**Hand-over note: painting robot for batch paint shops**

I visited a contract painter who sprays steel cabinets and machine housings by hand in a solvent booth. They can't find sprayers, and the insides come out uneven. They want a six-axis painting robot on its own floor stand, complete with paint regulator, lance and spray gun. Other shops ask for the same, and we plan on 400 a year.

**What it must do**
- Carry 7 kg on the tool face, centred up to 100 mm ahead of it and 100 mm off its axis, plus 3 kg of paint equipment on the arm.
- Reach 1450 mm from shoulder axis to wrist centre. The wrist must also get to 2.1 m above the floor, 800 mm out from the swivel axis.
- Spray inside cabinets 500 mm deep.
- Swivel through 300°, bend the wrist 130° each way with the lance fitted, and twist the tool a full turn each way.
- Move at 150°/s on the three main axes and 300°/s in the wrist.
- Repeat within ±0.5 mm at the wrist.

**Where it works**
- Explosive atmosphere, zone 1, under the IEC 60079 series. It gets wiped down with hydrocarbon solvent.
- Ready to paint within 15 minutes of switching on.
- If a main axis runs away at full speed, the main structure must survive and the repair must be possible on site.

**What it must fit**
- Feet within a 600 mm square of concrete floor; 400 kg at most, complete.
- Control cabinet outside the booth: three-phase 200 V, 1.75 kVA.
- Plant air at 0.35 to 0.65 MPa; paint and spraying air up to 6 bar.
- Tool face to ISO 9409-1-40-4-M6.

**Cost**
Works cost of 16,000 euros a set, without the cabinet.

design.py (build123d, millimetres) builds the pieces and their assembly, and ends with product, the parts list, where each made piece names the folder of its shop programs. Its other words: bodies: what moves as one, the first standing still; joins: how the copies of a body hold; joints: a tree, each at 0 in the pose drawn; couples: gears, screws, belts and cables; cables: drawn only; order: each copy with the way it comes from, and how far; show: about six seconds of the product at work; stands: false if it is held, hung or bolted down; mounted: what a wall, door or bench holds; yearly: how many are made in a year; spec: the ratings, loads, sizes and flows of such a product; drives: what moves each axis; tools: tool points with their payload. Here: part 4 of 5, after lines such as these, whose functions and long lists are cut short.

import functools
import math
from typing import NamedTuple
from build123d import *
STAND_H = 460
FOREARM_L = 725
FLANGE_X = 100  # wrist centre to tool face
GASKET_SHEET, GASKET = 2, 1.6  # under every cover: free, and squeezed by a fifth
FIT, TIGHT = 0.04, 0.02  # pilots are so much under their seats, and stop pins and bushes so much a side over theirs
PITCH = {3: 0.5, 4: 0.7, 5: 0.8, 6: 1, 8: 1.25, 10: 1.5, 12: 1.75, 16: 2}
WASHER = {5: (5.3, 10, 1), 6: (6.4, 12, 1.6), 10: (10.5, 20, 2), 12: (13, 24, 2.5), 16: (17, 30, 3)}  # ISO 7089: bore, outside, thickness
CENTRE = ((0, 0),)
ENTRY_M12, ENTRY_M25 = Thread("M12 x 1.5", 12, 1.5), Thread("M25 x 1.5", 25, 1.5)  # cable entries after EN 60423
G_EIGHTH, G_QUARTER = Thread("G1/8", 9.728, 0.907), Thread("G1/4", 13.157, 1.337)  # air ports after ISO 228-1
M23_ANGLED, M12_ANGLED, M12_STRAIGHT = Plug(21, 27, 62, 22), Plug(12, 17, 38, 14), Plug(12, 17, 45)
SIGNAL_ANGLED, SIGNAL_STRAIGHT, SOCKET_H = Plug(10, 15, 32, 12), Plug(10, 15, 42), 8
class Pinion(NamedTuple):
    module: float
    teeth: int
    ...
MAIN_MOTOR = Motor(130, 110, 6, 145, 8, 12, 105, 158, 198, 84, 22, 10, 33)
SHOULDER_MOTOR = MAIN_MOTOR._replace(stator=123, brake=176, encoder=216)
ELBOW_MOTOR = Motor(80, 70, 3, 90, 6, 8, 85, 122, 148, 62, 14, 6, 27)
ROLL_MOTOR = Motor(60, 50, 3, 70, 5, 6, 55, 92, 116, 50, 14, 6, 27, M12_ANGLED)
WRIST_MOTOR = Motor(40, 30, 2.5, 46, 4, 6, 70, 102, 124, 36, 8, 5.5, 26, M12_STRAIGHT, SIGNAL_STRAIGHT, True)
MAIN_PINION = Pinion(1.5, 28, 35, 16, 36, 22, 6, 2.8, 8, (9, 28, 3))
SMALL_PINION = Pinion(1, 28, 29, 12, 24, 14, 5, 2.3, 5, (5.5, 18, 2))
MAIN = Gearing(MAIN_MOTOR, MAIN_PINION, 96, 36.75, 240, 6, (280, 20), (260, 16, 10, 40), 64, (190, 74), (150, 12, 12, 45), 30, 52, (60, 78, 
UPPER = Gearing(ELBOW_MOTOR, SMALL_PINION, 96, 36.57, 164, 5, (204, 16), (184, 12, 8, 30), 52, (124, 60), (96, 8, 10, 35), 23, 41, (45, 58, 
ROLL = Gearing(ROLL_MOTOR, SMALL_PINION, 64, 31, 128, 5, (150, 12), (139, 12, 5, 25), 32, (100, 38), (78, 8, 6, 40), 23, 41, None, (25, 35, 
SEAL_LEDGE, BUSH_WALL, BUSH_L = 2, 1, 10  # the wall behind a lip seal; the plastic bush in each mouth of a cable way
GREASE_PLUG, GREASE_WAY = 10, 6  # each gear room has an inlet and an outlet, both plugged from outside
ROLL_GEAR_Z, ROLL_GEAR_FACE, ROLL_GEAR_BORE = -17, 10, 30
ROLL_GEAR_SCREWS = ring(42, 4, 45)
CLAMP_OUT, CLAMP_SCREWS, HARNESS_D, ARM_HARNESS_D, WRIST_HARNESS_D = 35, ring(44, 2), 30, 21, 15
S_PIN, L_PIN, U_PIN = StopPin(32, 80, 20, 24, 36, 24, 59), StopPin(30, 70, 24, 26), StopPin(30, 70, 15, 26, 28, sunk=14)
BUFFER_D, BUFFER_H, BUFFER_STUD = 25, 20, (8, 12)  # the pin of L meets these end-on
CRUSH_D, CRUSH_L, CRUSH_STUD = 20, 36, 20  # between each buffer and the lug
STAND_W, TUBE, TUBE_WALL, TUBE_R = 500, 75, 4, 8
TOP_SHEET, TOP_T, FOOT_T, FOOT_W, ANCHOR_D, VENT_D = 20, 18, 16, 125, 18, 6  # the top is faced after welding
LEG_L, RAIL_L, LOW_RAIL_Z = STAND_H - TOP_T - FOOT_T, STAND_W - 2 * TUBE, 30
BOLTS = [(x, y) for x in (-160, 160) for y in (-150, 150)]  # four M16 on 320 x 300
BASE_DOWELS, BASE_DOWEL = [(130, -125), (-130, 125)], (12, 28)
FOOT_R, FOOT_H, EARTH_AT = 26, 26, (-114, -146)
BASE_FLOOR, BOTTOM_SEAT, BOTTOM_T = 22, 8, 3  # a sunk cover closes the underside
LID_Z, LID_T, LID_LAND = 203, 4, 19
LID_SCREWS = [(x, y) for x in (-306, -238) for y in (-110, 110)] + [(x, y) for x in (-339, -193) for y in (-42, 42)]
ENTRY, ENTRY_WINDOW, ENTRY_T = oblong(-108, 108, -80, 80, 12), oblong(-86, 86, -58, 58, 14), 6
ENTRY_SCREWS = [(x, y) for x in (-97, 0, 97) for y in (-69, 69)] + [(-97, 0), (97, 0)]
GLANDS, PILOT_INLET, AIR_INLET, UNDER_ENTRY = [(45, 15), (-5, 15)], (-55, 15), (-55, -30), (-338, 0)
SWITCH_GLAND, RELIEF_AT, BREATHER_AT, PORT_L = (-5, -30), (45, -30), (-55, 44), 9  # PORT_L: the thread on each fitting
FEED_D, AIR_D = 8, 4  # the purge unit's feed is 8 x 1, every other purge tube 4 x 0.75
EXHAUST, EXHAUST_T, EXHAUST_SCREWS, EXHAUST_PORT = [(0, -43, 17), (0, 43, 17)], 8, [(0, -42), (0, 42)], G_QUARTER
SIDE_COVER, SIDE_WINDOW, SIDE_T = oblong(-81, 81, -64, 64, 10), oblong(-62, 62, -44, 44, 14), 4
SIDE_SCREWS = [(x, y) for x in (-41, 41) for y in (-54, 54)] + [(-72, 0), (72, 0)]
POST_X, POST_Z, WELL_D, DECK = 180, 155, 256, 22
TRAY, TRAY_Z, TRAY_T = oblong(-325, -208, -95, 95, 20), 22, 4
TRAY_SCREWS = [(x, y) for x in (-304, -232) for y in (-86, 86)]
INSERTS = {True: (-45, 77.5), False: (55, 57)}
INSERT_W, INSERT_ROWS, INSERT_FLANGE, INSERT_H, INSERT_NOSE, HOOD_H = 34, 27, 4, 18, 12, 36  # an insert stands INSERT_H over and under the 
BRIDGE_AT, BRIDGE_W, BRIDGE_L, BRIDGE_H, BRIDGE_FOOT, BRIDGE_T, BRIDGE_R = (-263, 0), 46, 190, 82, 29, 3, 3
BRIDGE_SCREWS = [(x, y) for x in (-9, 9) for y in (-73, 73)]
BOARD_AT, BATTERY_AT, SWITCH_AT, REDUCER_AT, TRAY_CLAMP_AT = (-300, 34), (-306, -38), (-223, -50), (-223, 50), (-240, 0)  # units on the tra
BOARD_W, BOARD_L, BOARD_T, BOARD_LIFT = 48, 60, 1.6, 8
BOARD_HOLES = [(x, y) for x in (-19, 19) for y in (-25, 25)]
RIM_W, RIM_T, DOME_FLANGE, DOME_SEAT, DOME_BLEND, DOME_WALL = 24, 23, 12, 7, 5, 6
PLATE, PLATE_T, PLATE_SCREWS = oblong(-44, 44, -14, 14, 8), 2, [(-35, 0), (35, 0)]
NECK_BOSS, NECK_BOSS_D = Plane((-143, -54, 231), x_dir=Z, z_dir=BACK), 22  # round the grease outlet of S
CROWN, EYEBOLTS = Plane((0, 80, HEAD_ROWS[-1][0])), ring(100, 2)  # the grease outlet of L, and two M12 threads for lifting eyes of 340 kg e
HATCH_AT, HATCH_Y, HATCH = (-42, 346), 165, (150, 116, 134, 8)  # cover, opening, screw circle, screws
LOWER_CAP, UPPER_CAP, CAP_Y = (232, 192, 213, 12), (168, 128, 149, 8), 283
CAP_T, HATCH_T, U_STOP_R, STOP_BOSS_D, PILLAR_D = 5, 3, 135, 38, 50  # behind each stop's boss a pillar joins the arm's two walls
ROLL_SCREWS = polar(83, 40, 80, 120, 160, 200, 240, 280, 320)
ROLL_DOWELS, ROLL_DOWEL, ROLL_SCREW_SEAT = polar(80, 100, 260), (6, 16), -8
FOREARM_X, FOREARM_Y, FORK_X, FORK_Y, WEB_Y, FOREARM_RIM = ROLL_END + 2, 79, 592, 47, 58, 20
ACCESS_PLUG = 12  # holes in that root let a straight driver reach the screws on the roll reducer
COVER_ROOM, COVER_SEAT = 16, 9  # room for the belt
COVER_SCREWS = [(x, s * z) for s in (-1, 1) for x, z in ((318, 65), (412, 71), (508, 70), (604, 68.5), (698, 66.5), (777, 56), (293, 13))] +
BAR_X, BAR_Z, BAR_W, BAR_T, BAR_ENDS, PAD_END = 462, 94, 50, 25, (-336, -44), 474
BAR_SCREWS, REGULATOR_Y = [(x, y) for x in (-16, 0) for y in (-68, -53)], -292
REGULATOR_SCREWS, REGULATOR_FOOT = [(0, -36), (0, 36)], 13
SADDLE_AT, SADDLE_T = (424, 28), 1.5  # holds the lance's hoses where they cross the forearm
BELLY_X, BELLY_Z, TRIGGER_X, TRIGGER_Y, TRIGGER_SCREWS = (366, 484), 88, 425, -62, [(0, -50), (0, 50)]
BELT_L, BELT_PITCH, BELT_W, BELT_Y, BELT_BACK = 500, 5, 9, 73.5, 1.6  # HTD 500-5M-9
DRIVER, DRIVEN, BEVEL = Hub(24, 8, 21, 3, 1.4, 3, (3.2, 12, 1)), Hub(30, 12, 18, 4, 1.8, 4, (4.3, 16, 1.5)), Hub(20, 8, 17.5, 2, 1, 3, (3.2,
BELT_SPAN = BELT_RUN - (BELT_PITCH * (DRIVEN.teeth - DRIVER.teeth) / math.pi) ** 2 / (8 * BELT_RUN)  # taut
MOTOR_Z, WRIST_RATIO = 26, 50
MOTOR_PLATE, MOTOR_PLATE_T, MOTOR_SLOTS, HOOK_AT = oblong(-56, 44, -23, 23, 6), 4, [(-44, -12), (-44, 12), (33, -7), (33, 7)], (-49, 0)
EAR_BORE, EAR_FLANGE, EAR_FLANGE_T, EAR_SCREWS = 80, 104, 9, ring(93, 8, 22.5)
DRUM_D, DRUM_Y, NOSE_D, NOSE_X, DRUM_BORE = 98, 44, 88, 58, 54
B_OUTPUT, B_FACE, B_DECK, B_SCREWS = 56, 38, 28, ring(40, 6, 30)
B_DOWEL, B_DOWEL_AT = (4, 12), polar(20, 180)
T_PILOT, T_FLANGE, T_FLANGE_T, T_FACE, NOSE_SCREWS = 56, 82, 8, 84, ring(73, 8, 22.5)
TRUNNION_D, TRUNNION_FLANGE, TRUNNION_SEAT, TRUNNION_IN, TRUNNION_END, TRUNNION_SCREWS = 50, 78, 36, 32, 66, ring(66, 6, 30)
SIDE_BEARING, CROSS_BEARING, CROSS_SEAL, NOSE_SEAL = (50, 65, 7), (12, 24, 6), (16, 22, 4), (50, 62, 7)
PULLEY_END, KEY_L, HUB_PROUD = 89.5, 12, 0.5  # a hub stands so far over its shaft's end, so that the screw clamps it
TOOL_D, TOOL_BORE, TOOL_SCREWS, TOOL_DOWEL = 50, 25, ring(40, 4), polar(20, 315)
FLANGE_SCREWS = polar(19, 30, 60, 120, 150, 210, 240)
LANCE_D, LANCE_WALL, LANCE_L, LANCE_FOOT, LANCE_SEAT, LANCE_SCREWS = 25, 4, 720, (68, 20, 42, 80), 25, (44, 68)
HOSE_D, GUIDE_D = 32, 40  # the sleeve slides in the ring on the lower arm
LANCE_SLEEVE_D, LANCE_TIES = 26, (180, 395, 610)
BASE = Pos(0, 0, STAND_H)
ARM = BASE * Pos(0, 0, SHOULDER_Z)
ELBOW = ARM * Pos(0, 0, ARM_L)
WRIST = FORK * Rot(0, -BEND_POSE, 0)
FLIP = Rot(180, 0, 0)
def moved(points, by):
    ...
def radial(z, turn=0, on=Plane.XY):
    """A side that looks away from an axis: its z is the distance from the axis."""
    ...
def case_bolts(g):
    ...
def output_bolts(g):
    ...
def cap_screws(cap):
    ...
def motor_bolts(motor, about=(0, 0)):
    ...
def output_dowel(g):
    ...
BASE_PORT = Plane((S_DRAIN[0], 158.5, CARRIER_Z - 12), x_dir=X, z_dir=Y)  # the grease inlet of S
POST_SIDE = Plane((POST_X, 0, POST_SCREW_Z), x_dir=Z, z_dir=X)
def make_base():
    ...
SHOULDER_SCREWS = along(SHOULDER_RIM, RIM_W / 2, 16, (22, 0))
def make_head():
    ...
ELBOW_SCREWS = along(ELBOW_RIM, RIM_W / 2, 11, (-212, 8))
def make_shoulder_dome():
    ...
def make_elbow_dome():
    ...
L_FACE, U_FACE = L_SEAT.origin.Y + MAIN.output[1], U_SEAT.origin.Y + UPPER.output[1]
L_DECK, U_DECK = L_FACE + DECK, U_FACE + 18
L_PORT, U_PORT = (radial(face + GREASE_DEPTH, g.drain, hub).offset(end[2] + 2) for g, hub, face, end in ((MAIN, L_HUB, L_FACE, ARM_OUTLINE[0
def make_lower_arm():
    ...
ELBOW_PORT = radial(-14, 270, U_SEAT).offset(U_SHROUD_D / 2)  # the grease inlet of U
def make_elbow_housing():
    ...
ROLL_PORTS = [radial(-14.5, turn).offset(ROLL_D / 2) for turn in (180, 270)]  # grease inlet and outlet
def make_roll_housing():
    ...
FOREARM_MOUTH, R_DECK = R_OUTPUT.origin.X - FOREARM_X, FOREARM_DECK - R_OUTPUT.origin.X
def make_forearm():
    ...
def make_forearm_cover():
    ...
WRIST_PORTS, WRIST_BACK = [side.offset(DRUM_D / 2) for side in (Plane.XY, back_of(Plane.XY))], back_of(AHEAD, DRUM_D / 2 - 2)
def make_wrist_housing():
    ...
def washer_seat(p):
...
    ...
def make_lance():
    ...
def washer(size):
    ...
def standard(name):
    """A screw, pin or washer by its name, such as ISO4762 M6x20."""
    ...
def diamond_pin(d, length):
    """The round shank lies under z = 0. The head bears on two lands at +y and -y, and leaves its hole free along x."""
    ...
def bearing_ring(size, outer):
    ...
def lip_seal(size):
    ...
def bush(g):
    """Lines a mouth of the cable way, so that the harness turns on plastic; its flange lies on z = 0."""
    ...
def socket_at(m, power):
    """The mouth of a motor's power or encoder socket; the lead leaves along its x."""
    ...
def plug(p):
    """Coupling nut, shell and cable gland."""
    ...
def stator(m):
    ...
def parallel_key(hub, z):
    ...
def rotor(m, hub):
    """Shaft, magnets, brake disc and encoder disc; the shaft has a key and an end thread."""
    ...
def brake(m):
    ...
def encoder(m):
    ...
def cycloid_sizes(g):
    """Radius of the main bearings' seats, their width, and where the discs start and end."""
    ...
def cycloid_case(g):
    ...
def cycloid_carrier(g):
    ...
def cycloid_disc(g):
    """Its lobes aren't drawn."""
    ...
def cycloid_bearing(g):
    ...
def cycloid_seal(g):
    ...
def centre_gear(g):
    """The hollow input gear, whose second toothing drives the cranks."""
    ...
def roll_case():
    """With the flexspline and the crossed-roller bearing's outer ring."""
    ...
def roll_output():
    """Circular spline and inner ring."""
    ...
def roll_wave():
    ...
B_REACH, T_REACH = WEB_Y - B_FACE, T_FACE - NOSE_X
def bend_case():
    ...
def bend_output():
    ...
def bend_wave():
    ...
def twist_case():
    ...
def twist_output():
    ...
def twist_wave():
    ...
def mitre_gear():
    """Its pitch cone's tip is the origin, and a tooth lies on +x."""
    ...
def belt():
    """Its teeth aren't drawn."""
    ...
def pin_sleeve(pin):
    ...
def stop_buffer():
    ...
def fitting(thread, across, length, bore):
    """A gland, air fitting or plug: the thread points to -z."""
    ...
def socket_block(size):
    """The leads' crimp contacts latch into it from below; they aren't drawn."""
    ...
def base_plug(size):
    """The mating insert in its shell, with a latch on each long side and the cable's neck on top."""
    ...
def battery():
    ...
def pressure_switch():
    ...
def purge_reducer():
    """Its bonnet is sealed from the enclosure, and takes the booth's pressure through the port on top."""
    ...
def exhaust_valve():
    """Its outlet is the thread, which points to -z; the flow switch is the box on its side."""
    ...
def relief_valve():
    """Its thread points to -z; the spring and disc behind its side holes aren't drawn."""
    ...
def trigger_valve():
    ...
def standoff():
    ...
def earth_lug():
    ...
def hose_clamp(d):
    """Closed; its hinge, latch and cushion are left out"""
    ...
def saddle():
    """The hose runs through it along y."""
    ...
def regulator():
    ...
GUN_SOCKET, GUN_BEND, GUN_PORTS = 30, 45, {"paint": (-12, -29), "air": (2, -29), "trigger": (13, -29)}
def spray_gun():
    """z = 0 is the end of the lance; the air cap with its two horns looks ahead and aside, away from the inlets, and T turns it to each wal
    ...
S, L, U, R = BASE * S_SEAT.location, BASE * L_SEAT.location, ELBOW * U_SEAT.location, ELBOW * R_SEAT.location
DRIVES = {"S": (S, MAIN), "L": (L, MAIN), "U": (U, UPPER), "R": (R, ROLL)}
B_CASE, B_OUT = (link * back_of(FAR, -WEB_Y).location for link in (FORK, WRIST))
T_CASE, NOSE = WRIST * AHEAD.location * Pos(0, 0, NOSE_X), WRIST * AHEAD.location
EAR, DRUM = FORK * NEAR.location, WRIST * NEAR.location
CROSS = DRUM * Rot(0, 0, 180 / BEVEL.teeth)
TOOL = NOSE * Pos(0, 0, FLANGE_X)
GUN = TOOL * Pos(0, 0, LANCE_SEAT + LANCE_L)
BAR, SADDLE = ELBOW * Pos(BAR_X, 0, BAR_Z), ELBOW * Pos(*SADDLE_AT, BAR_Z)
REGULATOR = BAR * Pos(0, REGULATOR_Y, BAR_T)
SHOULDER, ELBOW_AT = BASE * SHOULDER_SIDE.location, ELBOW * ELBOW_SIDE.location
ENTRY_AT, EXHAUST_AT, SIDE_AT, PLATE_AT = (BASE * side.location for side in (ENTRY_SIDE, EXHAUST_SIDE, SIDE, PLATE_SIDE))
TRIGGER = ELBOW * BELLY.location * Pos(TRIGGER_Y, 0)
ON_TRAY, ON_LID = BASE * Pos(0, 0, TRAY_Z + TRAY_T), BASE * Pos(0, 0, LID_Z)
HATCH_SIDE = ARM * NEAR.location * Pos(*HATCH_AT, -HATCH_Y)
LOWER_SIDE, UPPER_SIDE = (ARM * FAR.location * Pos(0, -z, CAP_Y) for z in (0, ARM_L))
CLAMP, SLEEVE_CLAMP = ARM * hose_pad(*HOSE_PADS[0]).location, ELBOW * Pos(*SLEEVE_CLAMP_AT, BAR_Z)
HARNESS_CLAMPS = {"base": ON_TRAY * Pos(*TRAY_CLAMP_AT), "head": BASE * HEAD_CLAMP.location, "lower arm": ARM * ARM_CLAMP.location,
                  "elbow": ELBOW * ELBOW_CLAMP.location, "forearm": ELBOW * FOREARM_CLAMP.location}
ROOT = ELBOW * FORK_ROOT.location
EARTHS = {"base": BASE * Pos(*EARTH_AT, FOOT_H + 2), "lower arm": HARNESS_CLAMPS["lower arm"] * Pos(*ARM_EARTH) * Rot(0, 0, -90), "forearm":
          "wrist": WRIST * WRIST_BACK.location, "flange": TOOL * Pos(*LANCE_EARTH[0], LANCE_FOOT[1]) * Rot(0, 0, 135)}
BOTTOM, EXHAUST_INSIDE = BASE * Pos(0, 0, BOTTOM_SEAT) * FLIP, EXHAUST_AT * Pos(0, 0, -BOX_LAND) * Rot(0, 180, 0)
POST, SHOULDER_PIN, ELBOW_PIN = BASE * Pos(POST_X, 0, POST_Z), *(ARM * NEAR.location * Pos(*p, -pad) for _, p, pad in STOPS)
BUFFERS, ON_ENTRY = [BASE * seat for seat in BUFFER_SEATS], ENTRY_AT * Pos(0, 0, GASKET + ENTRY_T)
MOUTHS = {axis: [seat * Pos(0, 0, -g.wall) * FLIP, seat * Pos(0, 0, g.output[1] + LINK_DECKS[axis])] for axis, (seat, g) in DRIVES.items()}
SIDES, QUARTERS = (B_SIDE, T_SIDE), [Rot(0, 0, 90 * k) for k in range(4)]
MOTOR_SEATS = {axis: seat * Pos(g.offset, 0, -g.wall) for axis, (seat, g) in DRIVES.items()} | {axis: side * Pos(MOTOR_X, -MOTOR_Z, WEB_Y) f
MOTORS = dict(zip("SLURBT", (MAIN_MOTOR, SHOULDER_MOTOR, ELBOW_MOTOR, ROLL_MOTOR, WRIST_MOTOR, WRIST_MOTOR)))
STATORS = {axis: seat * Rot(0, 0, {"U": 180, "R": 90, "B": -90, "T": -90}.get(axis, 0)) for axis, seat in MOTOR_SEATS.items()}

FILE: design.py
ROTORS = {axis: seat * Rot(0, 0, 180 / MAIN_PINION.teeth * (axis in DRIVES)) for axis, seat in MOTOR_SEATS.items()}
HUBS = {axis: ROTORS[axis] * Pos(0, 0, MOTORS[axis].shoulder) for axis in ROTORS}
SOCKETS = {(axis, power): STATORS[axis] * socket_at(MOTORS[axis], power) for axis in STATORS for power in (True, False)}
BRIDGE = ON_TRAY * Pos(*BRIDGE_AT)
BLOCKS = {power: BRIDGE * Pos(0, y, BRIDGE_H) for power, (y, _) in INSERTS.items()}
WRIST_PULLEYS = [B_CASE * Pos(0, 0, WEB_Y - PULLEY_END), CROSS * Pos(0, 0, PULLEY_END) * FLIP]
BEVELS = [NOSE, CROSS]
# Where the washers lie on the keyed hubs, by the body that each hub turns with.
HUB_ENDS = {DRIVER: {f"{axis} rotor": HUBS[axis] * Pos(0, 0, DRIVER.length) for axis in "BT"},
            DRIVEN: {body: place * FLIP for body, place in zip(("B input", "cross shaft"), WRIST_PULLEYS)},
            BEVEL: {body: place * Pos(0, 0, BEVEL_TOE) * FLIP for body, place in zip(("T input", "cross shaft"), BEVELS)}}


def on(place, points, z=0.0, flip=False):
    return [place * Pos(x, y, z) * (FLIP if flip else Pos()) for x, y in points]


def set_screw(place, z, shaft, turn=0):
    return [place * radial(z, turn).location * Pos(0, 0, shaft + 6)]


def cap(m, length):
    return f"ISO4762 M{m}x{length}"


def dowels(size, body, place, points, face):
    """Pressed into holes that go down from the face."""
    return "ISO2338 {}x{}".format(*size), body, on(place, points, face - size[1] / 2 - 0.5)


def clocking(place, point, centre, face, way=1):
    """A diamond pin's place in such a hole, or with way = -1 in one that goes up. Its lands lie across the line to the pilot or round dowel at centre."""
    turn = math.degrees(math.atan2(point[1] - centre[1], point[0] - centre[0]))
    return on(place, [point], face - way / 2)[0] * Rot(0, 0, turn) * (FLIP if way < 0 else Pos())


def reducer_screws(axis, deck, output_body, case_body):
    seat, g = DRIVES[axis]
    p, m, thread = g.pinion, g.motor, g.output_bolts[2]
    return {f"{axis} case screw": (cap(*g.bolts[2:]), case_body, on(seat, case_bolts(g), g.flange[1])),
            f"{axis} output washer": (f"ISO7089 M{thread}", output_body, on(seat, output_bolts(g), g.output[1] + deck)),
            f"{axis} output screw": (cap(*g.output_bolts[2:]), output_body, on(seat, output_bolts(g), g.output[1] + deck + WASHER[thread][2])),
            f"{axis} motor screw": (cap(m.screw, {8: 25, 6: 16, 5: 16}[m.screw]), case_body, on(MOTOR_SEATS[axis], motor_bolts(m), -m.flange, True)),
            f"{axis} pinion screw": (cap(p.screw, {8: 20, 5: 12}[p.screw]), f"{axis} rotor", on(HUBS[axis], CENTRE, washer_seat(p) + p.washer[2]))}


def grease_plugs(body, link, *ports):
    return f"ISO4026 M{GREASE_PLUG}x10", body, [link * port.location for port in ports]


def end_screws(hub, *names):
    return {name: (f"ISO7380 M{hub.screw}x{2 * hub.screw + 2}", body, on(place, CENTRE, hub.washer[2])) for name, (body, place) in zip(names, HUB_ENDS[hub].items())}


# piece: standard, the body that it is on, its places
FASTENERS = {
    "Base bolt": ("ISO4017 M16x45", "base", on(BASE, BOLTS, FOOT_H + 3)),
    "Base washer": ("ISO7089 M16", "base", on(BASE, BOLTS, FOOT_H)),
    "Base dowel": dowels(BASE_DOWEL, "base", BASE, BASE_DOWELS[:1], 0),
    **{name: ("ISO4017 M6x10", body, on(place, CENTRE, 1))
       for name, (body, place) in zip(("Earth screw", "Arm earth screw", "Forearm earth screw", "Wrist earth screw", "Lance earth screw"), EARTHS.items())},
    "Bottom screw": ("ISO7380 M5x12", "base", on(BOTTOM, cap_screws(LOWER_CAP), GASKET + BOTTOM_T)),
    "Lid screw": (cap(6, 16), "base", on(ON_LID, LID_SCREWS, GASKET + LID_T)),
    "Entry screw": (cap(6, 16), "base", on(ENTRY_AT, ENTRY_SCREWS, GASKET + ENTRY_T)),
    "Exhaust screw": (cap(5, 16), "base", on(EXHAUST_AT, EXHAUST_SCREWS, EXHAUST_T)),
    "Side screw": ("ISO7380 M5x12", "base", on(SIDE_AT, SIDE_SCREWS, GASKET + SIDE_T)),
    "Post screw": (cap(10, 30), "base", on(BASE * POST_SIDE.location, CENTRE, POST_R + 30)),
    "Crush stud": (f"ISO4026 M{BUFFER_STUD[0]}x{CRUSH_STUD}", "head", [seat * Pos(0, 0, CRUSH_STUD - BUFFER_STUD[1]) for seat in BUFFERS]),
    "Bridge screw": (cap(4, 8), "base", on(BRIDGE, BRIDGE_SCREWS, BRIDGE_T)),
    "Socket screw": (cap(3, 8), "base", [p for power, size in INSERTS.items() for p in on(BLOCKS[power], insert_screws(size), INSERT_FLANGE)]),
    "Tray screw": (cap(5, 12), "base", on(ON_TRAY, TRAY_SCREWS)),
    "Unit screw": (cap(4, 8), "base", on(ON_TRAY, TRAY_M4, 4)),
    "Board screw": (cap(3, 6), "base", on(ON_TRAY, moved(BOARD_HOLES, BOARD_AT), BOARD_LIFT + BOARD_T)),
    **reducer_screws("S", DECK, "base", "head"), **reducer_screws("L", DECK, "lower arm", "head"),
    **reducer_screws("U", U_DECK - U_FACE, "lower arm", "elbow"), **reducer_screws("R", R_DECK, "forearm", "elbow"),
    "Base grease plug": grease_plugs("base", BASE, BASE_PORT), "S grease plug": grease_plugs("head", BASE, NECK_BOSS), "L grease plug": grease_plugs("head", BASE, CROWN),
    "Arm grease plug": grease_plugs("lower arm", ARM, L_PORT, U_PORT), "U grease plug": grease_plugs("elbow", ELBOW, ELBOW_PORT),
    "R grease plug": grease_plugs("elbow", R, *ROLL_PORTS), "Wrist grease plug": grease_plugs("wrist", WRIST, *WRIST_PORTS),
    "Shoulder screw": (cap(6, 20), "head", on(SHOULDER, SHOULDER_SCREWS, GASKET + DOME_SEAT)),
    "Plate screw": ("ISO7380 M4x8", "head", on(PLATE_AT, PLATE_SCREWS, PLATE_T)),
    "Round cover screw": ("ISO7380 M4x12", "lower arm", on(HATCH_SIDE, cap_screws(HATCH), GASKET + HATCH_T)),
    "Cap screw": (cap(5, 16), "lower arm", on(LOWER_SIDE, cap_screws(LOWER_CAP), GASKET + CAP_T) + on(UPPER_SIDE, cap_screws(UPPER_CAP), GASKET + CAP_T)),
    "Clamp screw": (cap(6, 20), "lower arm", on(CLAMP, CLAMP_SCREWS, 8)),
    "Sleeve clamp screw": (cap(6, 20), "forearm", on(SLEEVE_CLAMP, CLAMP_SCREWS, 8)),
    **{f"{name} clamp screw": (cap(6, 12 if body == "base" else 20), body, on(place, CLAMP_SCREWS, 8))
       for name, (body, place) in zip(("Base", "Head", "Arm", "Elbow", "Forearm"), HARNESS_CLAMPS.items())},
    "Elbow screw": (cap(6, 20), "elbow", on(ELBOW_AT, ELBOW_SCREWS, GASKET + DOME_SEAT)),
    "Roll housing screw": (cap(6, 45), "elbow", on(R, ROLL_SCREWS, ROLL_SCREW_SEAT)),
    "Roll dowel": dowels(ROLL_DOWEL, "elbow", R, ROLL_DOWELS[:1], -ROLL.wall),
    "Roll gear screw": (cap(4, 16), "R input", on(R, ROLL_GEAR_SCREWS, ROLL_GEAR_Z, True)),
    **{f"{axis} cover screw": (cap(5, 20), "forearm", on(side, COVER_SCREWS, FOREARM_Y + GASKET + COVER_SEAT)) for axis, side in zip("BT", SIDES)},
    **{f"{axis} ear screw": (cap(5, 20), "forearm", on(side, moved(EAR_SCREWS, (FOREARM_L, 0)), WEB_Y + EAR_FLANGE_T)) for axis, side in zip("BT", SIDES)},
    **{f"{axis} plate screw": (cap(5, 12), "forearm", on(MOTOR_SEATS[axis], MOTOR_SLOTS, MOTOR_PLATE_T)) for axis in "BT"},
    **{f"{axis} motor screw": (cap(4, 10), "forearm", on(MOTOR_SEATS[axis], motor_bolts(WRIST_MOTOR), MOTOR_PLATE_T)) for axis in "BT"},
    **end_screws(DRIVER, "B driver screw", "T driver screw"), **end_screws(DRIVEN, "B pulley screw", "T pulley screw"), **end_screws(BEVEL, "Input gear screw", "Cross gear screw"),
    "Access plug": (f"ISO4026 M{ACCESS_PLUG}x12", "forearm", on(ROOT, output_bolts(ROLL))),
    "B output washer": ("ISO7089 M5", "wrist", on(DRUM, B_SCREWS, -B_DECK)),
    "B output screw": (cap(5, 20), "wrist", on(DRUM, B_SCREWS, WASHER[5][2] - B_DECK)),
    "Trunnion screw": (cap(4, 12), "wrist", on(DRUM, TRUNNION_SCREWS, DRUM_Y - 4)),
    "Nose screw": (cap(4, 25), "wrist", on(NOSE, NOSE_SCREWS, NOSE_SEAT)),
    "Flange screw": (cap(4, 20), "flange", on(NOSE, FLANGE_SCREWS, FLANGE_X - 5)),
    "Tool dowel": ("ISO2338 6x12", "flange", on(TOOL, TOOL_DOWEL, -7)),
    "Tool screw": (cap(6, 16), "flange", on(TOOL, TOOL_SCREWS, 8)),
    "Lance set screw": ("ISO4026 M6x6", "flange", [p for z in LANCE_SCREWS for p in set_screw(TOOL, z, LANCE_D / 2, 45)]),
    "Gun set screw": ("ISO4026 M6x6", "flange", set_screw(GUN, -GUN_SOCKET / 2, LANCE_D / 2)),
    "Bar screw": (cap(6, 35), "forearm", on(BAR, BAR_SCREWS, BAR_T)),
    "Trigger screw": (cap(4, 10), "forearm", on(TRIGGER, TRIGGER_SCREWS, 4)),
    "Regulator screw": (cap(5, 25), "forearm", on(REGULATOR, REGULATOR_SCREWS, REGULATOR_FOOT)),
    "Saddle screw": (cap(6, 12), "forearm", on(SADDLE, CLAMP_SCREWS, SADDLE_T)),
}
# Where a pilot or a round dowel already centres two pieces, the pin that clocks them is a diamond pin
# piece: diameter and length, the body that it is on, its place
DIAMOND_PINS = {
    **{f"{axis} output dowel": (g.dowel, body, clocking(seat, *output_dowel(g), *CENTRE, g.output[1], -1))
       for (axis, (seat, g)), body in zip(DRIVES.items(), ("base", "lower arm", "lower arm", "forearm"))},
    "B output dowel": (B_DOWEL, "wrist", clocking(B_OUT, *B_DOWEL_AT, *CENTRE, B_REACH, -1)),
    "Roll diamond pin": (ROLL_DOWEL, "elbow", clocking(R, *ROLL_DOWELS[::-1], -ROLL.wall)),
    "Base diamond pin": (BASE_DOWEL, "base", clocking(BASE, *BASE_DOWELS[::-1], 0)),
}


def diamond(name):
    size, _, place = DIAMOND_PINS[name]
    return place * diamond_pin(*size)

def fasteners(name):
    kind, _, places = FASTENERS[name]
    return [place * standard(kind) for place in places]


def each(places, piece):
    return [place * piece for place in places]


def at(table, axes):
    return [table[axis] for axis in axes]


def bearing_seats(axes):
    return [seat * Pos(0, 0, -g.chamber - g.bearing[2]) for seat, g in at(DRIVES, axes)]


def seal_seat(axis):
    seat, g = DRIVES[axis]
    return seat * Pos(0, 0, SEAL_LEDGE - g.wall)


def discs(seat, g):
    _, _, z0, z1 = cycloid_sizes(g)
    return [seat, seat * Pos(0, 0, (z1 - z0) / 2 - 0.25) * Rot(0, 0, 180)]


def main_bearings(seat, g):
    return [seat * Pos(0, 0, z) for z in (2, cycloid_sizes(g)[3])]


if __name__ == "__main__":
    corner, leg = -STAND_W / 2, (TUBE - STAND_W) / 2
    rails = [turn * Pos(-RAIL_L / 2, leg, z + TUBE / 2) * Rot(0, 90, 0) for z in (LOW_RAIL_Z, STAND_H - TOP_T - TUBE) for turn in QUARTERS]
    lifted, belt_turn = Pos(0, 0, GASKET), Rot(0, 0, math.degrees(math.asin(MOTOR_Z / BELT_SPAN)))
    cross_seats = [DRUM * Pos(0, 0, z) for z in (TRUNNION_IN, CROSS_OUT)]
    side_seat = EAR * Pos(0, 0, SIDE_BEARING_END - SIDE_BEARING[2])
    assembly = Compound(children=[
        *each([turn * Pos(corner, corner, 0) for turn in QUARTERS], make_stand_foot()),  # Stand foot
        *each([turn * Pos(leg, leg, FOOT_T) for turn in QUARTERS], make_stand_leg()),  # Stand leg
        *each(rails, make_stand_rail()),  # Stand rail
        Pos(0, 0, STAND_H - TOP_T) * make_stand_top(),  # Stand top-1
        BASE * make_base(),  # Base-1
        ON_LID * make_lid_gasket(),  # Lid gasket-1
        ON_LID * lifted * make_box_lid(),  # Box lid-1
        ON_LID * Pos(0, 0, GASKET + LID_T) * make_data_plate(),  # Data plate-1
        ON_LID * Pos(0, 0, GASKET + LID_T) * make_ex_plate(),  # Ex plate-1
        ENTRY_AT * make_entry_gasket(),  # Entry gasket-1
        ENTRY_AT * lifted * make_entry_plate(),  # Entry plate-1
        *each(on(ON_ENTRY, GLANDS), fitting(ENTRY_M25, 32, 34, 14.2)),  # Cable gland
        ON_ENTRY * Pos(*AIR_INLET) * fitting(G_QUARTER, 19, 26, FEED_D + 0.2),  # Air fitting-1
        ON_ENTRY * Pos(*PILOT_INLET) * fitting(G_EIGHTH, 14, 24, AIR_D + 0.2),  # Pilot fitting-1
        ON_ENTRY * Pos(*BREATHER_AT) * fitting(G_EIGHTH, 14, 6, AIR_D + 0.2),  # Breather-1
        ON_ENTRY * Pos(*SWITCH_GLAND) * fitting(ENTRY_M12, 17, 24, 6.2),  # Switch gland-1
        ON_ENTRY * Pos(*RELIEF_AT) * relief_valve(),  # Relief valve-1
        EXHAUST_INSIDE * exhaust_valve(),  # Exhaust valve-1
        *each(on(BASE, [UNDER_ENTRY], 0, True), fitting(ENTRY_M25, 30, 6, 0)),  # Entry plug
        SIDE_AT * make_side_gasket(),  # Side gasket-1
        SIDE_AT * lifted * make_side_cover(),  # Side cover-1
        EXHAUST_AT * make_exhaust_cover(),  # Exhaust cover-1
        BOTTOM * lifted * make_bottom_cover(),  # Bottom cover-1
        *each(EARTHS.values(), earth_lug()),  # Earth lug
        BASE * Pos(0, 0, TRAY_Z) * make_tray(),  # Tray-1
        BRIDGE * make_socket_bridge(),  # Socket bridge-1
        BLOCKS[True] * socket_block(INSERTS[True]),  # Connector block-1
        BLOCKS[False] * socket_block(INSERTS[False]),  # Encoder block-1
        BLOCKS[True] * Pos(0, 0, INSERT_H) * base_plug(INSERTS[True]),  # Base power plug-1
        BLOCKS[False] * Pos(0, 0, INSERT_H) * base_plug(INSERTS[False]),  # Base encoder plug-1
        ON_TRAY * Pos(*BATTERY_AT) * battery(),  # Battery-1
        ON_TRAY * Pos(*SWITCH_AT) * pressure_switch(),  # Pressure switch-1
        ON_TRAY * Pos(*REDUCER_AT) * purge_reducer(),  # Purge reducer-1
        *each(on(ON_TRAY, moved(BOARD_HOLES, BOARD_AT)), standoff()),  # Standoff
        ON_TRAY * Pos(*BOARD_AT, BOARD_LIFT) * make_battery_board(),  # Battery board-1
        POST * make_stop_post(),  # Stop post-1
        POST * Pos(0, 0, S_PIN.rise) * pin_sleeve(S_PIN),  # Post sleeve-1
        SHOULDER_PIN * make_shoulder_stop_pin(),  # Shoulder stop pin-1
        *each(BUFFERS, make_crush_sleeve()),  # Crush sleeve
        *each([seat * Pos(0, 0, CRUSH_L) for seat in BUFFERS], stop_buffer()),  # Stop buffer
        ELBOW_PIN * make_elbow_stop_pin(),  # Elbow stop pin-1
        ELBOW_PIN * pin_sleeve(U_PIN),  # Bumper-1
        BASE * make_head(),  # Head-1
        SHOULDER * make_shoulder_gasket(),  # Shoulder gasket-1
        SHOULDER * lifted * make_shoulder_dome(),  # Shoulder dome-1
        PLATE_AT * make_rating_plate(),  # Rating plate-1
        *each((S, L), cycloid_case(MAIN)),  # Main reducer case
        *each((S, L), cycloid_carrier(MAIN)),  # Main reducer carrier
        *each(discs(S, MAIN) + discs(L, MAIN), cycloid_disc(MAIN)),  # Main reducer disc
        *each(main_bearings(S, MAIN) + main_bearings(L, MAIN), cycloid_bearing(MAIN)),  # Main reducer bearing
        *each([seat * Pos(0, 0, MAIN.case_end) * FLIP for seat in (S, L)], cycloid_seal(MAIN)),  # Main reducer seal
        *each((S, L), centre_gear(MAIN)),  # Main centre gear
        *each(bearing_seats("SL"), bearing_ring(MAIN.bearing, False)),  # Main gear bearing inner
        *each(bearing_seats("SL"), bearing_ring(MAIN.bearing, True)),  # Main gear bearing outer
        *each([seal_seat("S"), seal_seat("L"), side_seat * Pos(0, 0, -MAIN.seal[2])], lip_seal(MAIN.seal)),  # Main seal
        *each((S, L), make_main_tube()),  # Main tube
        *each(MOUTHS["S"] + MOUTHS["L"], bush(MAIN)),  # Main bush
        STATORS["S"] * stator(MAIN_MOTOR),  # Main stator-1
        ROTORS["S"] * rotor(MAIN_MOTOR, MAIN_PINION),  # Main rotor-1
        STATORS["S"] * brake(MAIN_MOTOR),  # Main brake-1
        STATORS["S"] * encoder(MAIN_MOTOR),  # Main encoder-1
        STATORS["L"] * stator(SHOULDER_MOTOR),  # Shoulder stator-1
        ROTORS["L"] * rotor(SHOULDER_MOTOR, MAIN_PINION),  # Shoulder rotor-1
        STATORS["L"] * brake(SHOULDER_MOTOR),  # Shoulder brake-1
        STATORS["L"] * encoder(SHOULDER_MOTOR),  # Shoulder encoder-1
        *each(at(HUBS, "SL"), make_main_pinion()),  # Main pinion
        *each([hub * Pos(0, 0, washer_seat(MAIN_PINION)) for hub in at(HUBS, "SL")], washer(MAIN_PINION.washer)),  # Main pinion washer
        ARM * make_lower_arm(),  # Lower arm-1
        HATCH_SIDE * make_round_gasket(),  # Round gasket-1
        HATCH_SIDE * lifted * make_round_cover(),  # Round cover-1
        *each([LOWER_SIDE, BOTTOM], make_lower_gasket()),  # Lower gasket
        LOWER_SIDE * lifted * make_lower_cap(),  # Lower cap-1
        UPPER_SIDE * make_upper_gasket(),  # Upper gasket-1
        UPPER_SIDE * lifted * make_upper_cap(),  # Upper cap-1
        CLAMP * hose_clamp(GUIDE_D),  # Hose clamp-1
        SLEEVE_CLAMP * hose_clamp(HOSE_D),  # Sleeve clamp-1
        *each(at(HARNESS_CLAMPS, ("base", "head")), hose_clamp(HARNESS_D)),  # Harness clamp
        HARNESS_CLAMPS["lower arm"] * hose_clamp(ARM_HARNESS_D),  # Arm clamp-1
        HARNESS_CLAMPS["elbow"] * hose_clamp(ARM_HARNESS_D),  # Elbow clamp-1
        HARNESS_CLAMPS["forearm"] * hose_clamp(WRIST_HARNESS_D),  # Forearm clamp-1
        ELBOW * make_elbow_housing(),  # Elbow housing-1
        ELBOW_AT * make_elbow_gasket(),  # Elbow gasket-1
        ELBOW_AT * lifted * make_elbow_dome(),  # Elbow dome-1
        U * cycloid_case(UPPER),  # Elbow reducer case-1
        U * cycloid_carrier(UPPER),  # Elbow reducer carrier-1
        *each(discs(U, UPPER), cycloid_disc(UPPER)),  # Elbow reducer disc
        *each(main_bearings(U, UPPER), cycloid_bearing(UPPER)),  # Elbow reducer bearing
        U * Pos(0, 0, UPPER.case_end) * FLIP * cycloid_seal(UPPER),  # Elbow reducer seal-1
        U * centre_gear(UPPER),  # Elbow centre gear-1
        *each(bearing_seats("U"), bearing_ring(UPPER.bearing, False)),  # Elbow gear bearing inner
        *each(bearing_seats("U"), bearing_ring(UPPER.bearing, True)),  # Elbow gear bearing outer
        seal_seat("U") * lip_seal(UPPER.seal),  # Elbow seal-1
        U * make_elbow_tube(),  # Elbow tube-1
        *each(MOUTHS["U"], bush(UPPER)),  # Elbow bush
        STATORS["U"] * stator(ELBOW_MOTOR),  # Elbow stator-1
        ROTORS["U"] * rotor(ELBOW_MOTOR, SMALL_PINION),  # Elbow rotor-1
        STATORS["U"] * brake(ELBOW_MOTOR),  # Elbow brake-1
        STATORS["U"] * encoder(ELBOW_MOTOR),  # Elbow encoder-1
        *each(at(HUBS, "UR"), make_small_pinion()),  # Small pinion
        *each([hub * Pos(0, 0, washer_seat(SMALL_PINION)) for hub in at(HUBS, "UR")], washer(SMALL_PINION.washer)),  # Small pinion washer
        R * make_roll_housing(),  # Roll housing-1
        R * roll_case(),  # Roll reducer case-1
        R * roll_output(),  # Roll reducer output-1
        R * roll_wave(),  # Roll wave generator-1
        R * Pos(0, 0, ROLL_GEAR_Z) * make_roll_gear(),  # Roll gear-1
        seal_seat("R") * lip_seal(ROLL.seal),  # Roll seal-1
        R * make_roll_tube(),  # Roll tube-1
        *each(MOUTHS["R"], bush(ROLL)),  # Roll bush
        STATORS["R"] * stator(ROLL_MOTOR),  # Roll stator-1
        ROTORS["R"] * rotor(ROLL_MOTOR, SMALL_PINION),  # Roll rotor-1
        STATORS["R"] * brake(ROLL_MOTOR),  # Roll brake-1
        STATORS["R"] * encoder(ROLL_MOTOR),  # Roll encoder-1
        *each([SOCKETS[axis, True] for axis in "SLU"], plug(M23_ANGLED)),  # Angled power plug
        SOCKETS["R", True] * plug(M12_ANGLED),  # Roll power plug-1
        *each([SOCKETS[axis, False] for axis in "SLUR"], plug(SIGNAL_ANGLED)),  # Angled encoder plug
        *each([SOCKETS[axis, True] for axis in "BT"], plug(M12_STRAIGHT)),  # Power plug
        *each([SOCKETS[axis, False] for axis in "BT"], plug(SIGNAL_STRAIGHT)),  # Encoder plug
        ELBOW * make_forearm(),  # Forearm-1
        *each([side * Pos(0, 0, FOREARM_Y) for side in SIDES], make_forearm_gasket()),  # Forearm gasket
        *each([side * Pos(0, 0, FOREARM_Y) * lifted for side in SIDES], make_forearm_cover()),  # Forearm cover
        *each(at(MOTOR_SEATS, "BT"), make_motor_plate()),  # Motor plate
        *each(at(STATORS, "BT"), stator(WRIST_MOTOR)),  # Wrist stator
        *each(at(ROTORS, "BT"), rotor(WRIST_MOTOR, DRIVER)),  # Wrist rotor
        *each(at(STATORS, "BT"), brake(WRIST_MOTOR)),  # Wrist brake
        *each(at(STATORS, "BT"), encoder(WRIST_MOTOR)),  # Wrist encoder
        *each(at(HUBS, "BT"), make_motor_pulley()),  # Motor pulley
        *each(WRIST_PULLEYS, make_wrist_pulley()),  # Wrist pulley
        *each([*HUB_ENDS[DRIVER].values(), *HUB_ENDS[BEVEL].values()], washer(DRIVER.washer)),  # Hub washer
        *each(HUB_ENDS[DRIVEN].values(), washer(DRIVEN.washer)),  # Pulley washer
        *each([seat * Pos(0, 0, BELT_Y - WEB_Y) * belt_turn for seat in at(MOTOR_SEATS, "BT")], belt()),  # Belt
        B_CASE * bend_case(),  # Bend reducer case-1
        B_OUT * bend_output(),  # Bend reducer output-1
        B_CASE * bend_wave(),  # Bend wave generator-1
        EAR * make_bearing_cap(),  # Bearing cap-1
        side_seat * bearing_ring(SIDE_BEARING, False),  # Side bearing inner-1
        side_seat * bearing_ring(SIDE_BEARING, True),  # Side bearing outer-1
        WRIST * make_wrist_housing(),  # Wrist housing-1
        DRUM * make_trunnion(),  # Trunnion-1
        *each(cross_seats, bearing_ring(CROSS_BEARING, False)),  # Cross bearing inner
        *each(cross_seats, bearing_ring(CROSS_BEARING, True)),  # Cross bearing outer
        CROSS * make_cross_shaft(),  # Cross shaft-1
        CROSS * make_pulley_spacer(),  # Pulley spacer-1
        CROSS * make_bearing_spacer(),  # Bearing spacer-1
        DRUM * Pos(0, 0, CROSS_LEDGE) * FLIP * lip_seal(CROSS_SEAL),  # Cross seal-1
        CROSS * parallel_key(*CROSS_KEYS[0]),  # Gear key-1
        CROSS * parallel_key(*CROSS_KEYS[1]),  # Pulley key-1
        *each(BEVELS, mitre_gear()),  # Mitre gear
        T_CASE * twist_case(),  # Twist reducer case-1
        T_CASE * twist_output(),  # Twist reducer output-1
        T_CASE * twist_wave(),  # Twist wave generator-1
        NOSE * make_nose_cap(),  # Nose cap-1
        NOSE * Pos(0, 0, NOSE_END) * FLIP * lip_seal(NOSE_SEAL),  # Nose seal-1
        NOSE * make_tool_flange(),  # Tool flange-1
        TOOL * make_lance_holder(),  # Lance holder-1
        TOOL * Pos(0, 0, LANCE_SEAT) * make_lance(),  # Lance-1
        GUN * spray_gun(),  # Spray gun-1
        BAR * make_valve_bar(),  # Valve bar-1
        SADDLE * saddle(),  # Saddle-1
        REGULATOR * regulator(),  # Paint regulator-1
        TRIGGER * trigger_valve(),  # Trigger valve-1
        *fasteners("Base bolt"),  # Base bolt
        *fasteners("Base washer"),  # Base washer
        *fasteners("Base dowel"),  # Base dowel
        diamond("Base diamond pin"),  # Base diamond pin-1
        *fasteners("Earth screw"),  # Earth screw
        *fasteners("Arm earth screw"),  # Arm earth screw
        *fasteners("Forearm earth screw"),  # Forearm earth screw
        *fasteners("Wrist earth screw"),  # Wrist earth screw
        *fasteners("Lance earth screw"),  # Lance earth screw
        *fasteners("Bottom screw"),  # Bottom screw
        *fasteners("Lid screw"),  # Lid screw
        *fasteners("Entry screw"),  # Entry screw
        *fasteners("Exhaust screw"),  # Exhaust screw
        *fasteners("Side screw"),  # Side screw
        *fasteners("Post screw"),  # Post screw
        *fasteners("Crush stud"),  # Crush stud
        *fasteners("Bridge screw"),  # Bridge screw
        *fasteners("Socket screw"),  # Socket screw
        *fasteners("Tray screw"),  # Tray screw
        *fasteners("Unit screw"),  # Unit screw
        *fasteners("Board screw"),  # Board screw
        *fasteners("Base grease plug"),  # Base grease plug
        *fasteners("S case screw"),  # S case screw
        diamond("S output dowel"),  # S output dowel-1
        *fasteners("S output washer"),  # S output washer
        *fasteners("S output screw"),  # S output screw
        *fasteners("S motor screw"),  # S motor screw
        *fasteners("S pinion screw"),  # S pinion screw
        *fasteners("S grease plug"),  # S grease plug
        *fasteners("L case screw"),  # L case screw
        diamond("L output dowel"),  # L output dowel-1
        *fasteners("L output washer"),  # L output washer
        *fasteners("L output screw"),  # L output screw
        *fasteners("L motor screw"),  # L motor screw
        *fasteners("L pinion screw"),  # L pinion screw
        *fasteners("L grease plug"),  # L grease plug
        *fasteners("U case screw"),  # U case screw
        diamond("U output dowel"),  # U output dowel-1
        *fasteners("U output washer"),  # U output washer
        *fasteners("U output screw"),  # U output screw
        *fasteners("U motor screw"),  # U motor screw
        *fasteners("U pinion screw"),  # U pinion screw
        *fasteners("U grease plug"),  # U grease plug
        *fasteners("R case screw"),  # R case screw
        diamond("R output dowel"),  # R output dowel-1
        *fasteners("R output washer"),  # R output washer
        *fasteners("R output screw"),  # R output screw
        *fasteners("R motor screw"),  # R motor screw
        *fasteners("R pinion screw"),  # R pinion screw
        *fasteners("R grease plug"),  # R grease plug
        *fasteners("Shoulder screw"),  # Shoulder screw
        *fasteners("Plate screw"),  # Plate screw
        *fasteners("Round cover screw"),  # Round cover screw
        *fasteners("Cap screw"),  # Cap screw
        *fasteners("Arm grease plug"),  # Arm grease plug
        *fasteners("Clamp screw"),  # Clamp screw
        *fasteners("Sleeve clamp screw"),  # Sleeve clamp screw
        *fasteners("Base clamp screw"),  # Base clamp screw
        *fasteners("Head clamp screw"),  # Head clamp screw
        *fasteners("Arm clamp screw"),  # Arm clamp screw
        *fasteners("Elbow clamp screw"),  # Elbow clamp screw
        *fasteners("Forearm clamp screw"),  # Forearm clamp screw
        *fasteners("Elbow screw"),  # Elbow screw
        *fasteners("Roll housing screw"),  # Roll housing screw
        *fasteners("Roll dowel"),  # Roll dowel
        diamond("Roll diamond pin"),  # Roll diamond pin-1
        *fasteners("Roll gear screw"),  # Roll gear screw
        *fasteners("B cover screw"),  # B cover screw
        *fasteners("T cover screw"),  # T cover screw
        *fasteners("B ear screw"),  # B ear screw
        *fasteners("T ear screw"),  # T ear screw
        *fasteners("B plate screw"),  # B plate screw
        *fasteners("T plate screw"),  # T plate screw
        *fasteners("B motor screw"),  # B motor screw
        *fasteners("T motor screw"),  # T motor screw
        *fasteners("B driver screw"),  # B driver screw
        *fasteners("T driver screw"),  # T driver screw
        *fasteners("B pulley screw"),  # B pulley screw
        *fasteners("T pulley screw"),  # T pulley screw
        *fasteners("Input gear screw"),  # Input gear screw
        *fasteners("Cross gear screw"),  # Cross gear screw
        *fasteners("Access plug"),  # Access plug
        *fasteners("Wrist grease plug"),  # Wrist grease plug
        diamond("B output dowel"),  # B output dowel-1
        *fasteners("B output washer"),  # B output washer
        *fasteners("B output screw"),  # B output screw
        *fasteners("Trunnion screw"),  # Trunnion screw
        *fasteners("Nose screw"),  # Nose screw
        *fasteners("Flange screw"),  # Flange screw
        *fasteners("Tool dowel"),  # Tool dowel
        *fasteners("Tool screw"),  # Tool screw
        *fasteners("Lance set screw"),  # Lance set screw
        *fasteners("Gun set screw"),  # Gun set screw
        *fasteners("Bar screw"),  # Bar screw
        *fasteners("Trigger screw"),  # Trigger screw
        *fasteners("Regulator screw"),  # Regulator screw
        *fasteners("Saddle screw"),  # Saddle screw
    ])


# ================================================================ the product
BLUE, CREAM, BLACK, AMBER = "#1552d0 paint", "#e6e1d0 paint", "black paint", "#d9a23a plastic"
PAINTED_OVER = ("Lid screw", "Side screw", "Round cover screw")
A356, ALU, STEEL, GEAR_STEEL, STAINLESS, FKM = "aluminium A356", "aluminium 6061-T6", "mild steel S235", "case-hardening steel 16MnCr5", "stainless steel 304", "rubber FKM"
PIN_STEEL = "alloy steel 42CrMo4"
MADE = {
    "Stand foot": (STEEL, CREAM), "Stand leg": (STEEL, CREAM), "Stand rail": (STEEL, CREAM), "Stand top": (STEEL, CREAM),
    "Base": ("cast iron", BLUE), "Box lid": (STEEL, BLUE), "Side cover": (STEEL, BLUE), "Bottom cover": (STEEL, BLUE), "Entry plate": (STAINLESS, "stainless steel"), "Exhaust cover": ("brass C360", "brass"),
    "Stop post": (PIN_STEEL, BLUE), "Tray": (STEEL, "zinc steel"), "Battery board": ("FR4", "green plastic"), "Head": ("ductile iron", BLUE), "Shoulder dome": (A356, BLUE),
    "Rating plate": (STAINLESS, "stainless steel"), "Main tube": ("steel C45", "steel"), "Main pinion": (GEAR_STEEL, "steel"),
    "Lower arm": (A356, BLUE), "Round cover": (ALU, BLUE), "Lower cap": (ALU, BLUE), "Upper cap": (ALU, BLUE),
    "Elbow housing": (A356, BLUE), "Elbow dome": (A356, BLUE), "Elbow tube": ("steel C45", "steel"), "Small pinion": (GEAR_STEEL, "steel"),
    "Roll housing": (A356, BLUE), "Roll gear": (GEAR_STEEL, "steel"), "Roll tube": ("steel C45", "steel"),
    "Forearm": (A356, BLUE), "Forearm cover": (A356, BLUE), "Motor plate": (STEEL, "zinc steel"), "Motor pulley": (ALU, "aluminium"), "Wrist pulley": (ALU, "aluminium"),
    "Bearing cap": (ALU, "aluminium"), "Wrist housing": (A356, BLUE), "Trunnion": ("steel C45", "blackened steel"), "Cross shaft": ("steel C45", "steel"), "Pulley spacer": ("steel C45", "steel"),
    "Nose cap": (ALU, BLUE), "Tool flange": ("stainless steel 420", "stainless steel"), "Lance holder": (ALU, "aluminium"), "Lance": (ALU, "aluminium"), "Valve bar": (ALU, "aluminium"),
    **{f"{name} gasket": (FKM, "black rubber") for name in ("Lid", "Side", "Entry", "Shoulder", "Round", "Lower", "Upper", "Elbow", "Forearm")},
    "Shoulder stop pin": (PIN_STEEL, BLUE), "Elbow stop pin": (PIN_STEEL, "blackened steel"), "Bearing spacer": ("steel C45", "steel"),
    "Data plate": (STAINLESS, "stainless steel"), "Ex plate": (STAINLESS, BLACK),
    "Crush sleeve": ("aluminium 1050-H14", "aluminium"), "Socket bridge": ("steel DC01", "zinc steel"),
}


def threads(d, points, z0, z1, male=False, place=Pos()):
    return [{"male": male, "d": d, "pitch": PITCH[d], "from": list((place * Pos(*p, z0)).position), "to": list((place * Pos(*p, z1)).position)} for p in points]


def bought(name, material, finish, grams, tapped=None):
    return {"bought": name, "material": material, "finish": finish, "grams": grams} | ({"threads": tapped} if tapped else {})


def screwed_in(kind, thread, use, finish, grams):
    """A brass gland, fitting or valve, with its thread in its name."""
    male = {"male": True, "d": thread.d, "pitch": thread.pitch, "from": [0, 0, 0], "to": [0, 0, -PORT_L]}
    return bought(f"{kind} {thread.name} {use}", "brass", finish, grams, [male])


def servo(size, name, m, p, grams):
    end = threads(p.screw, CENTRE, m.tip, m.tip - 2.5 * p.screw)
    flange = threads(m.screw, motor_bolts(m), 0, -m.flange - 3) if m.tapped else None
    parts = zip(("stator", "rotor", "brake", "encoder"), (BLACK, "steel", BLACK, "dark red plastic"), grams, (flange, end, None, None))
    sealed = "FKM shaft seal, " if isinstance(p, Pinion) else ""  # a pinion runs in its gear room's grease
    return {f"{size} {part}": bought(f"AC servo motor 200 V {name} with {sealed}24 V brake and absolute encoder", "steel", finish, g, tapped) for part, finish, g, tapped in parts}


def cycloid(size, g, rating, grams):
    name, face, m = f"hollow cycloidal reducer {g.ratio}:1, {rating} N m", g.output[1], g.output_bolts[2]
    parts = zip(("reducer case", "reducer carrier", "reducer disc", "reducer bearing", "centre gear"), grams, (None, threads(m, output_bolts(g), face, face - 2 * m), None, None, None))
    return {f"{size} {part}": bought(name, "steel", "#0d2a6b paint" if "case" in part else "steel", weight, tapped) for part, weight, tapped in parts} | {f"{size} reducer seal": bought(name, "rubber FKM", "black rubber", 60)}


def strain_wave(size, name, grams, output, wave=None):
    parts = zip(("reducer case", "reducer output", "wave generator"), grams, (None, output, wave))
    return {f"{size} {part}": bought(f"strain wave reducer unit {name}", "steel", "steel", g, tapped) for part, g, tapped in parts}


def bearing(place, name, grams):
    return {f"{place} bearing {side}": bought(name, "steel", "steel", g) for side, g in zip(("inner", "outer"), grams)}


def seal(size, grams):
    return bought("rotary shaft seal {} x {} x {}".format(*size), "rubber FKM", "black rubber", grams)


def shaft_end(hub, end):
    return threads(hub.screw, CENTRE, end, end + 2.5 * hub.screw)


# What each reducer bears: rated and peak torque, N m. The roll unit's bearing takes a tilt of 580 N m; forearm and payload give it 370 at U's peak.
BEARS = {"S": (980, 2450), "L": (980, 2450), "U": (265, 662), "R": (54, 100), "B": (25, 56), "T": (16, 34)}
POWER_POLES, ENCODER_POLES = "size 16B, 400 V, 6 poles of 40 A, 20 of 16 A and 8 of 10 A, and 2 earth terminals", "size 10B, 250 V, 42 poles of 10 A"
BOUGHT = {
    **servo("Main", "1.5 kW, 7.2 N m, 9 A, to 4000 rpm", MAIN_MOTOR, MAIN_PINION, (5200, 1700, 1500, 400)), **servo("Elbow", "750 W, 2.39 N m, 4.4 A, to 6000 rpm", ELBOW_MOTOR, SMALL_PINION, (1650, 550, 550, 150)),
    **servo("Shoulder", "2 kW, 9.55 N m, 11 A, to 4000 rpm", SHOULDER_MOTOR, MAIN_PINION, (6200, 2050, 1500, 400)),
    **servo("Roll", "200 W, 0.64 N m, 1.5 A, to 6000 rpm", ROLL_MOTOR, SMALL_PINION, (700, 250, 350, 100)), **servo("Wrist", "150 W, 0.48 N m, 1.6 A, to 6000 rpm", WRIST_MOTOR, DRIVER, (430, 120, 190, 60)),
    **cycloid("Main", MAIN, BEARS["L"][0], (7600, 8600, 1700, 750, 2000)), **cycloid("Elbow", UPPER, BEARS["U"][0], (3100, 3200, 600, 330, 800)),
    **strain_wave("Roll", "hollow, size 32, 30:1", (1550, 1100, 450), threads(ROLL.output_bolts[2], output_bolts(ROLL), ROLL.output[1], ROLL.output[1] - 14),
                  threads(4, ROLL_GEAR_SCREWS, ROLL_GEAR_Z + ROLL_GEAR_FACE, 3)),
    **strain_wave("Bend", "size 20, 50:1", (560, 310, 130), threads(5, B_SCREWS, B_REACH, B_REACH - 13), shaft_end(DRIVEN, WEB_Y - PULLEY_END + HUB_PROUD)),

    **strain_wave("Twist", "size 17, 50:1", (400, 230, 90), threads(4, FLANGE_SCREWS, T_REACH, T_REACH - 12), shaft_end(BEVEL, BEVEL_TOE + HUB_PROUD - NOSE_X)),
    **bearing("Main gear", "ball bearing 6812, 60 x 78 x 10", (40, 63)), **bearing("Elbow gear", "ball bearing 6809, 45 x 58 x 7", (15, 25)),
    **bearing("Side", "ball bearing 6810-2RS C3, 50 x 65 x 7, greased for life", (20, 32)), **bearing("Cross", "ball bearing 6901-2RS, 12 x 24 x 6, greased for life", (4, 7)),
    "Main seal": seal(MAIN.seal, 14), "Elbow seal": seal(UPPER.seal, 9), "Roll seal": seal(ROLL.seal, 6), "Nose seal": seal(NOSE_SEAL, 12), "Cross seal": seal(CROSS_SEAL, 1.5),
    **{f"{size} bush": bought(f"flanged plastic bush {g.tube_bore - 2 * BUSH_WALL} x {g.tube_bore} x {BUSH_L}", "acetal (POM)", "white plastic", grams)
       for size, g, grams in (("Main", MAIN, 3), ("Elbow", UPPER, 2), ("Roll", ROLL, 1.4))},
    "Main pinion washer": bought("washer ISO 7094 size 8", "steel", "zinc steel", 13), "Small pinion washer": bought("washer ISO 7094 size 5", "steel", "zinc steel", 4),
    "Hub washer": bought("wide washer 3.2 x 12 x 1", "steel", "zinc steel", 0.8), "Pulley washer": bought("wide washer 4.3 x 16 x 1.5", "steel", "zinc steel", 2.2),
    "Gear key": bought("parallel key DIN 6885 A 2 x 2 x 12", "steel", "steel", 0.4), "Pulley key": bought("parallel key DIN 6885 A 4 x 4 x 12", "steel", "steel", 1.4),
    "Mitre gear": bought("hardened mitre gear, module 1.5, 20 teeth, 8 bore with keyway", "steel", "steel", 55),
    "Belt": bought("toothed belt HTD 500-5M-9", "rubber", "black rubber", 17),
    "Angled power plug": bought("keyed angled motor plug M23, 4 + 2 poles, 630 V 30 A", "zinc", "nickel", 140),
    "Roll power plug": bought("keyed angled motor plug M12, 6 poles, 630 V 8 A", "PA6", "black plastic", 30), "Power plug": bought("keyed motor plug M12, 6 poles, 630 V 8 A", "PA6", "black plastic", 25),
    "Angled encoder plug": bought("keyed angled encoder plug M12, 8 poles", "PA6", "black plastic", 20), "Encoder plug": bought("keyed encoder plug M12, 8 poles", "PA6", "black plastic", 18),
    "Cable gland": screwed_in("cable gland", ENTRY_M25, "for 14 mm cable", "nickel", 70), "Entry plug": screwed_in("blanking plug", ENTRY_M25, "with seal", "nickel", 45),
    "Air fitting": screwed_in("bulkhead fitting", G_QUARTER, f"for {FEED_D} mm air tube", "nickel", 34),
    "Pilot fitting": screwed_in("bulkhead fitting", G_EIGHTH, f"for {AIR_D} mm air tube", "nickel", 20),
    "Breather": screwed_in("sintered breather", G_EIGHTH, f"with socket for {AIR_D} mm air tube", "nickel", 10),
    "Switch gland": screwed_in("cable gland", ENTRY_M12, "for an intrinsically safe circuit", "nickel", 22),
    "Earth lug": bought("ring terminal M6 for 6 mm2", "copper", "tin", 2), "Standoff": bought("hexagon standoff M3 x 8", "brass", "brass", 2, threads(3, CENTRE, 0, -TRAY_T, True) + threads(3, CENTRE, BOARD_LIFT, 1.5)),
    "Connector block": bought(f"keyed crimp pin insert {POWER_POLES}", "PC", "grey plastic", 150), "Encoder block": bought(f"keyed crimp pin insert {ENCODER_POLES}", "PC", "blue plastic", 70),
    "Base power plug": bought(f"keyed crimp plug {POWER_POLES}, in a latching shell", "PC", "black plastic", 170),
    "Base encoder plug": bought(f"keyed crimp plug {ENCODER_POLES}, in a latching shell", "PC", "black plastic", 90),
    "Battery": bought("lithium battery pack 3.6 V, 2 x A cell in a holder with fuse", "ABS", "black plastic", 70),
    "Pressure switch": bought("purge pressure switch, Ex ia contact, 0.5 to 5 kPa", "aluminium", "aluminium", 120),
    "Purge reducer": bought(f"two-stage air reducer, {FEED_D} mm inlet, sealed bonnet with reference port, 3 kPa, and 0.25 MPa under pilot air", "aluminium", "aluminium", 160),
    "Exhaust valve": screwed_in("air-piloted purge exhaust valve", EXHAUST_PORT, "with Ex ia flow switch, 40 L/min", "brass", 260),
    "Relief valve": screwed_in("enclosure relief valve", ENTRY_M25, "with spark arrester, opens at 8 kPa", "nickel", 110),
    **{name: bought(f"urethane bush {pin.neck} x {pin.sleeve} x {pin.sunk + pin.out}, 90 Shore A", "polyurethane", finish, grams)
       for name, pin, finish, grams in (("Bumper", U_PIN, AMBER, 21), ("Post sleeve", S_PIN, "black rubber", 20))},
    "Stop buffer": bought("urethane stop buffer 25 x 20 with M8 stud", "polyurethane", "black rubber", 24, threads(BUFFER_STUD[0], CENTRE, 0, -BUFFER_STUD[1], True)),
    **{name: bought(f"{kind} clamp with foot, {d} mm", "PA6", "black plastic", grams) for name, kind, d, grams in (
        ("Hose clamp", "hose", GUIDE_D, 40), ("Sleeve clamp", "hose", HOSE_D, 35),
        ("Harness clamp", "cable", HARNESS_D, 32), ("Arm clamp", "cable", ARM_HARNESS_D, 28), ("Elbow clamp", "cable", ARM_HARNESS_D, 28), ("Forearm clamp", "cable", WRIST_HARNESS_D, 25))},
    "Saddle": bought(f"two-hole saddle clip, {LANCE_SLEEVE_D} mm", "stainless steel", "stainless steel", 18),
    "Paint regulator": bought("air-operated paint regulator, 6 bar", "stainless steel", "stainless steel", 750),
    "Trigger valve": bought("air-piloted trigger valve for the gun, 6 bar", "aluminium", "grey paint", 240),
    "Spray gun": bought(f"automatic air spray gun with {GUN_BEND} degree head", "aluminium", "aluminium", 480, threads(6, CENTRE, 21, LANCE_D / 2, place=radial(-GUN_SOCKET / 2).location)),
    **{name: bought(f"hardened diamond dowel pin {d} r6 x {length}, head {d - FIT:g}", "steel", "steel", round(0.00785 * diamond_pin(d, length).volume, 1))
       for name, ((d, length), _, _) in DIAMOND_PINS.items()},
    **{name: {"bought": kind} | ({"finish": BLUE} if name in PAINTED_OVER else {}) for name, (kind, _, _) in FASTENERS.items()},
}


def some(*names, n=(1,)):
    return [f"{name}-{k}" for name in names for k in n]


def every(name):
    return some(name, n=range(1, len(FASTENERS[name][2]) + 1))


def motor_parts(axis):
    size, k = {"S": ("Main", 1), "L": ("Shoulder", 1), "U": ("Elbow", 1), "R": ("Roll", 1), "B": ("Wrist", 1), "T": ("Wrist", 2)}[axis]
    return some(*(f"{size} {part}" for part in ("stator", "brake", "encoder", "rotor")), n=[k])
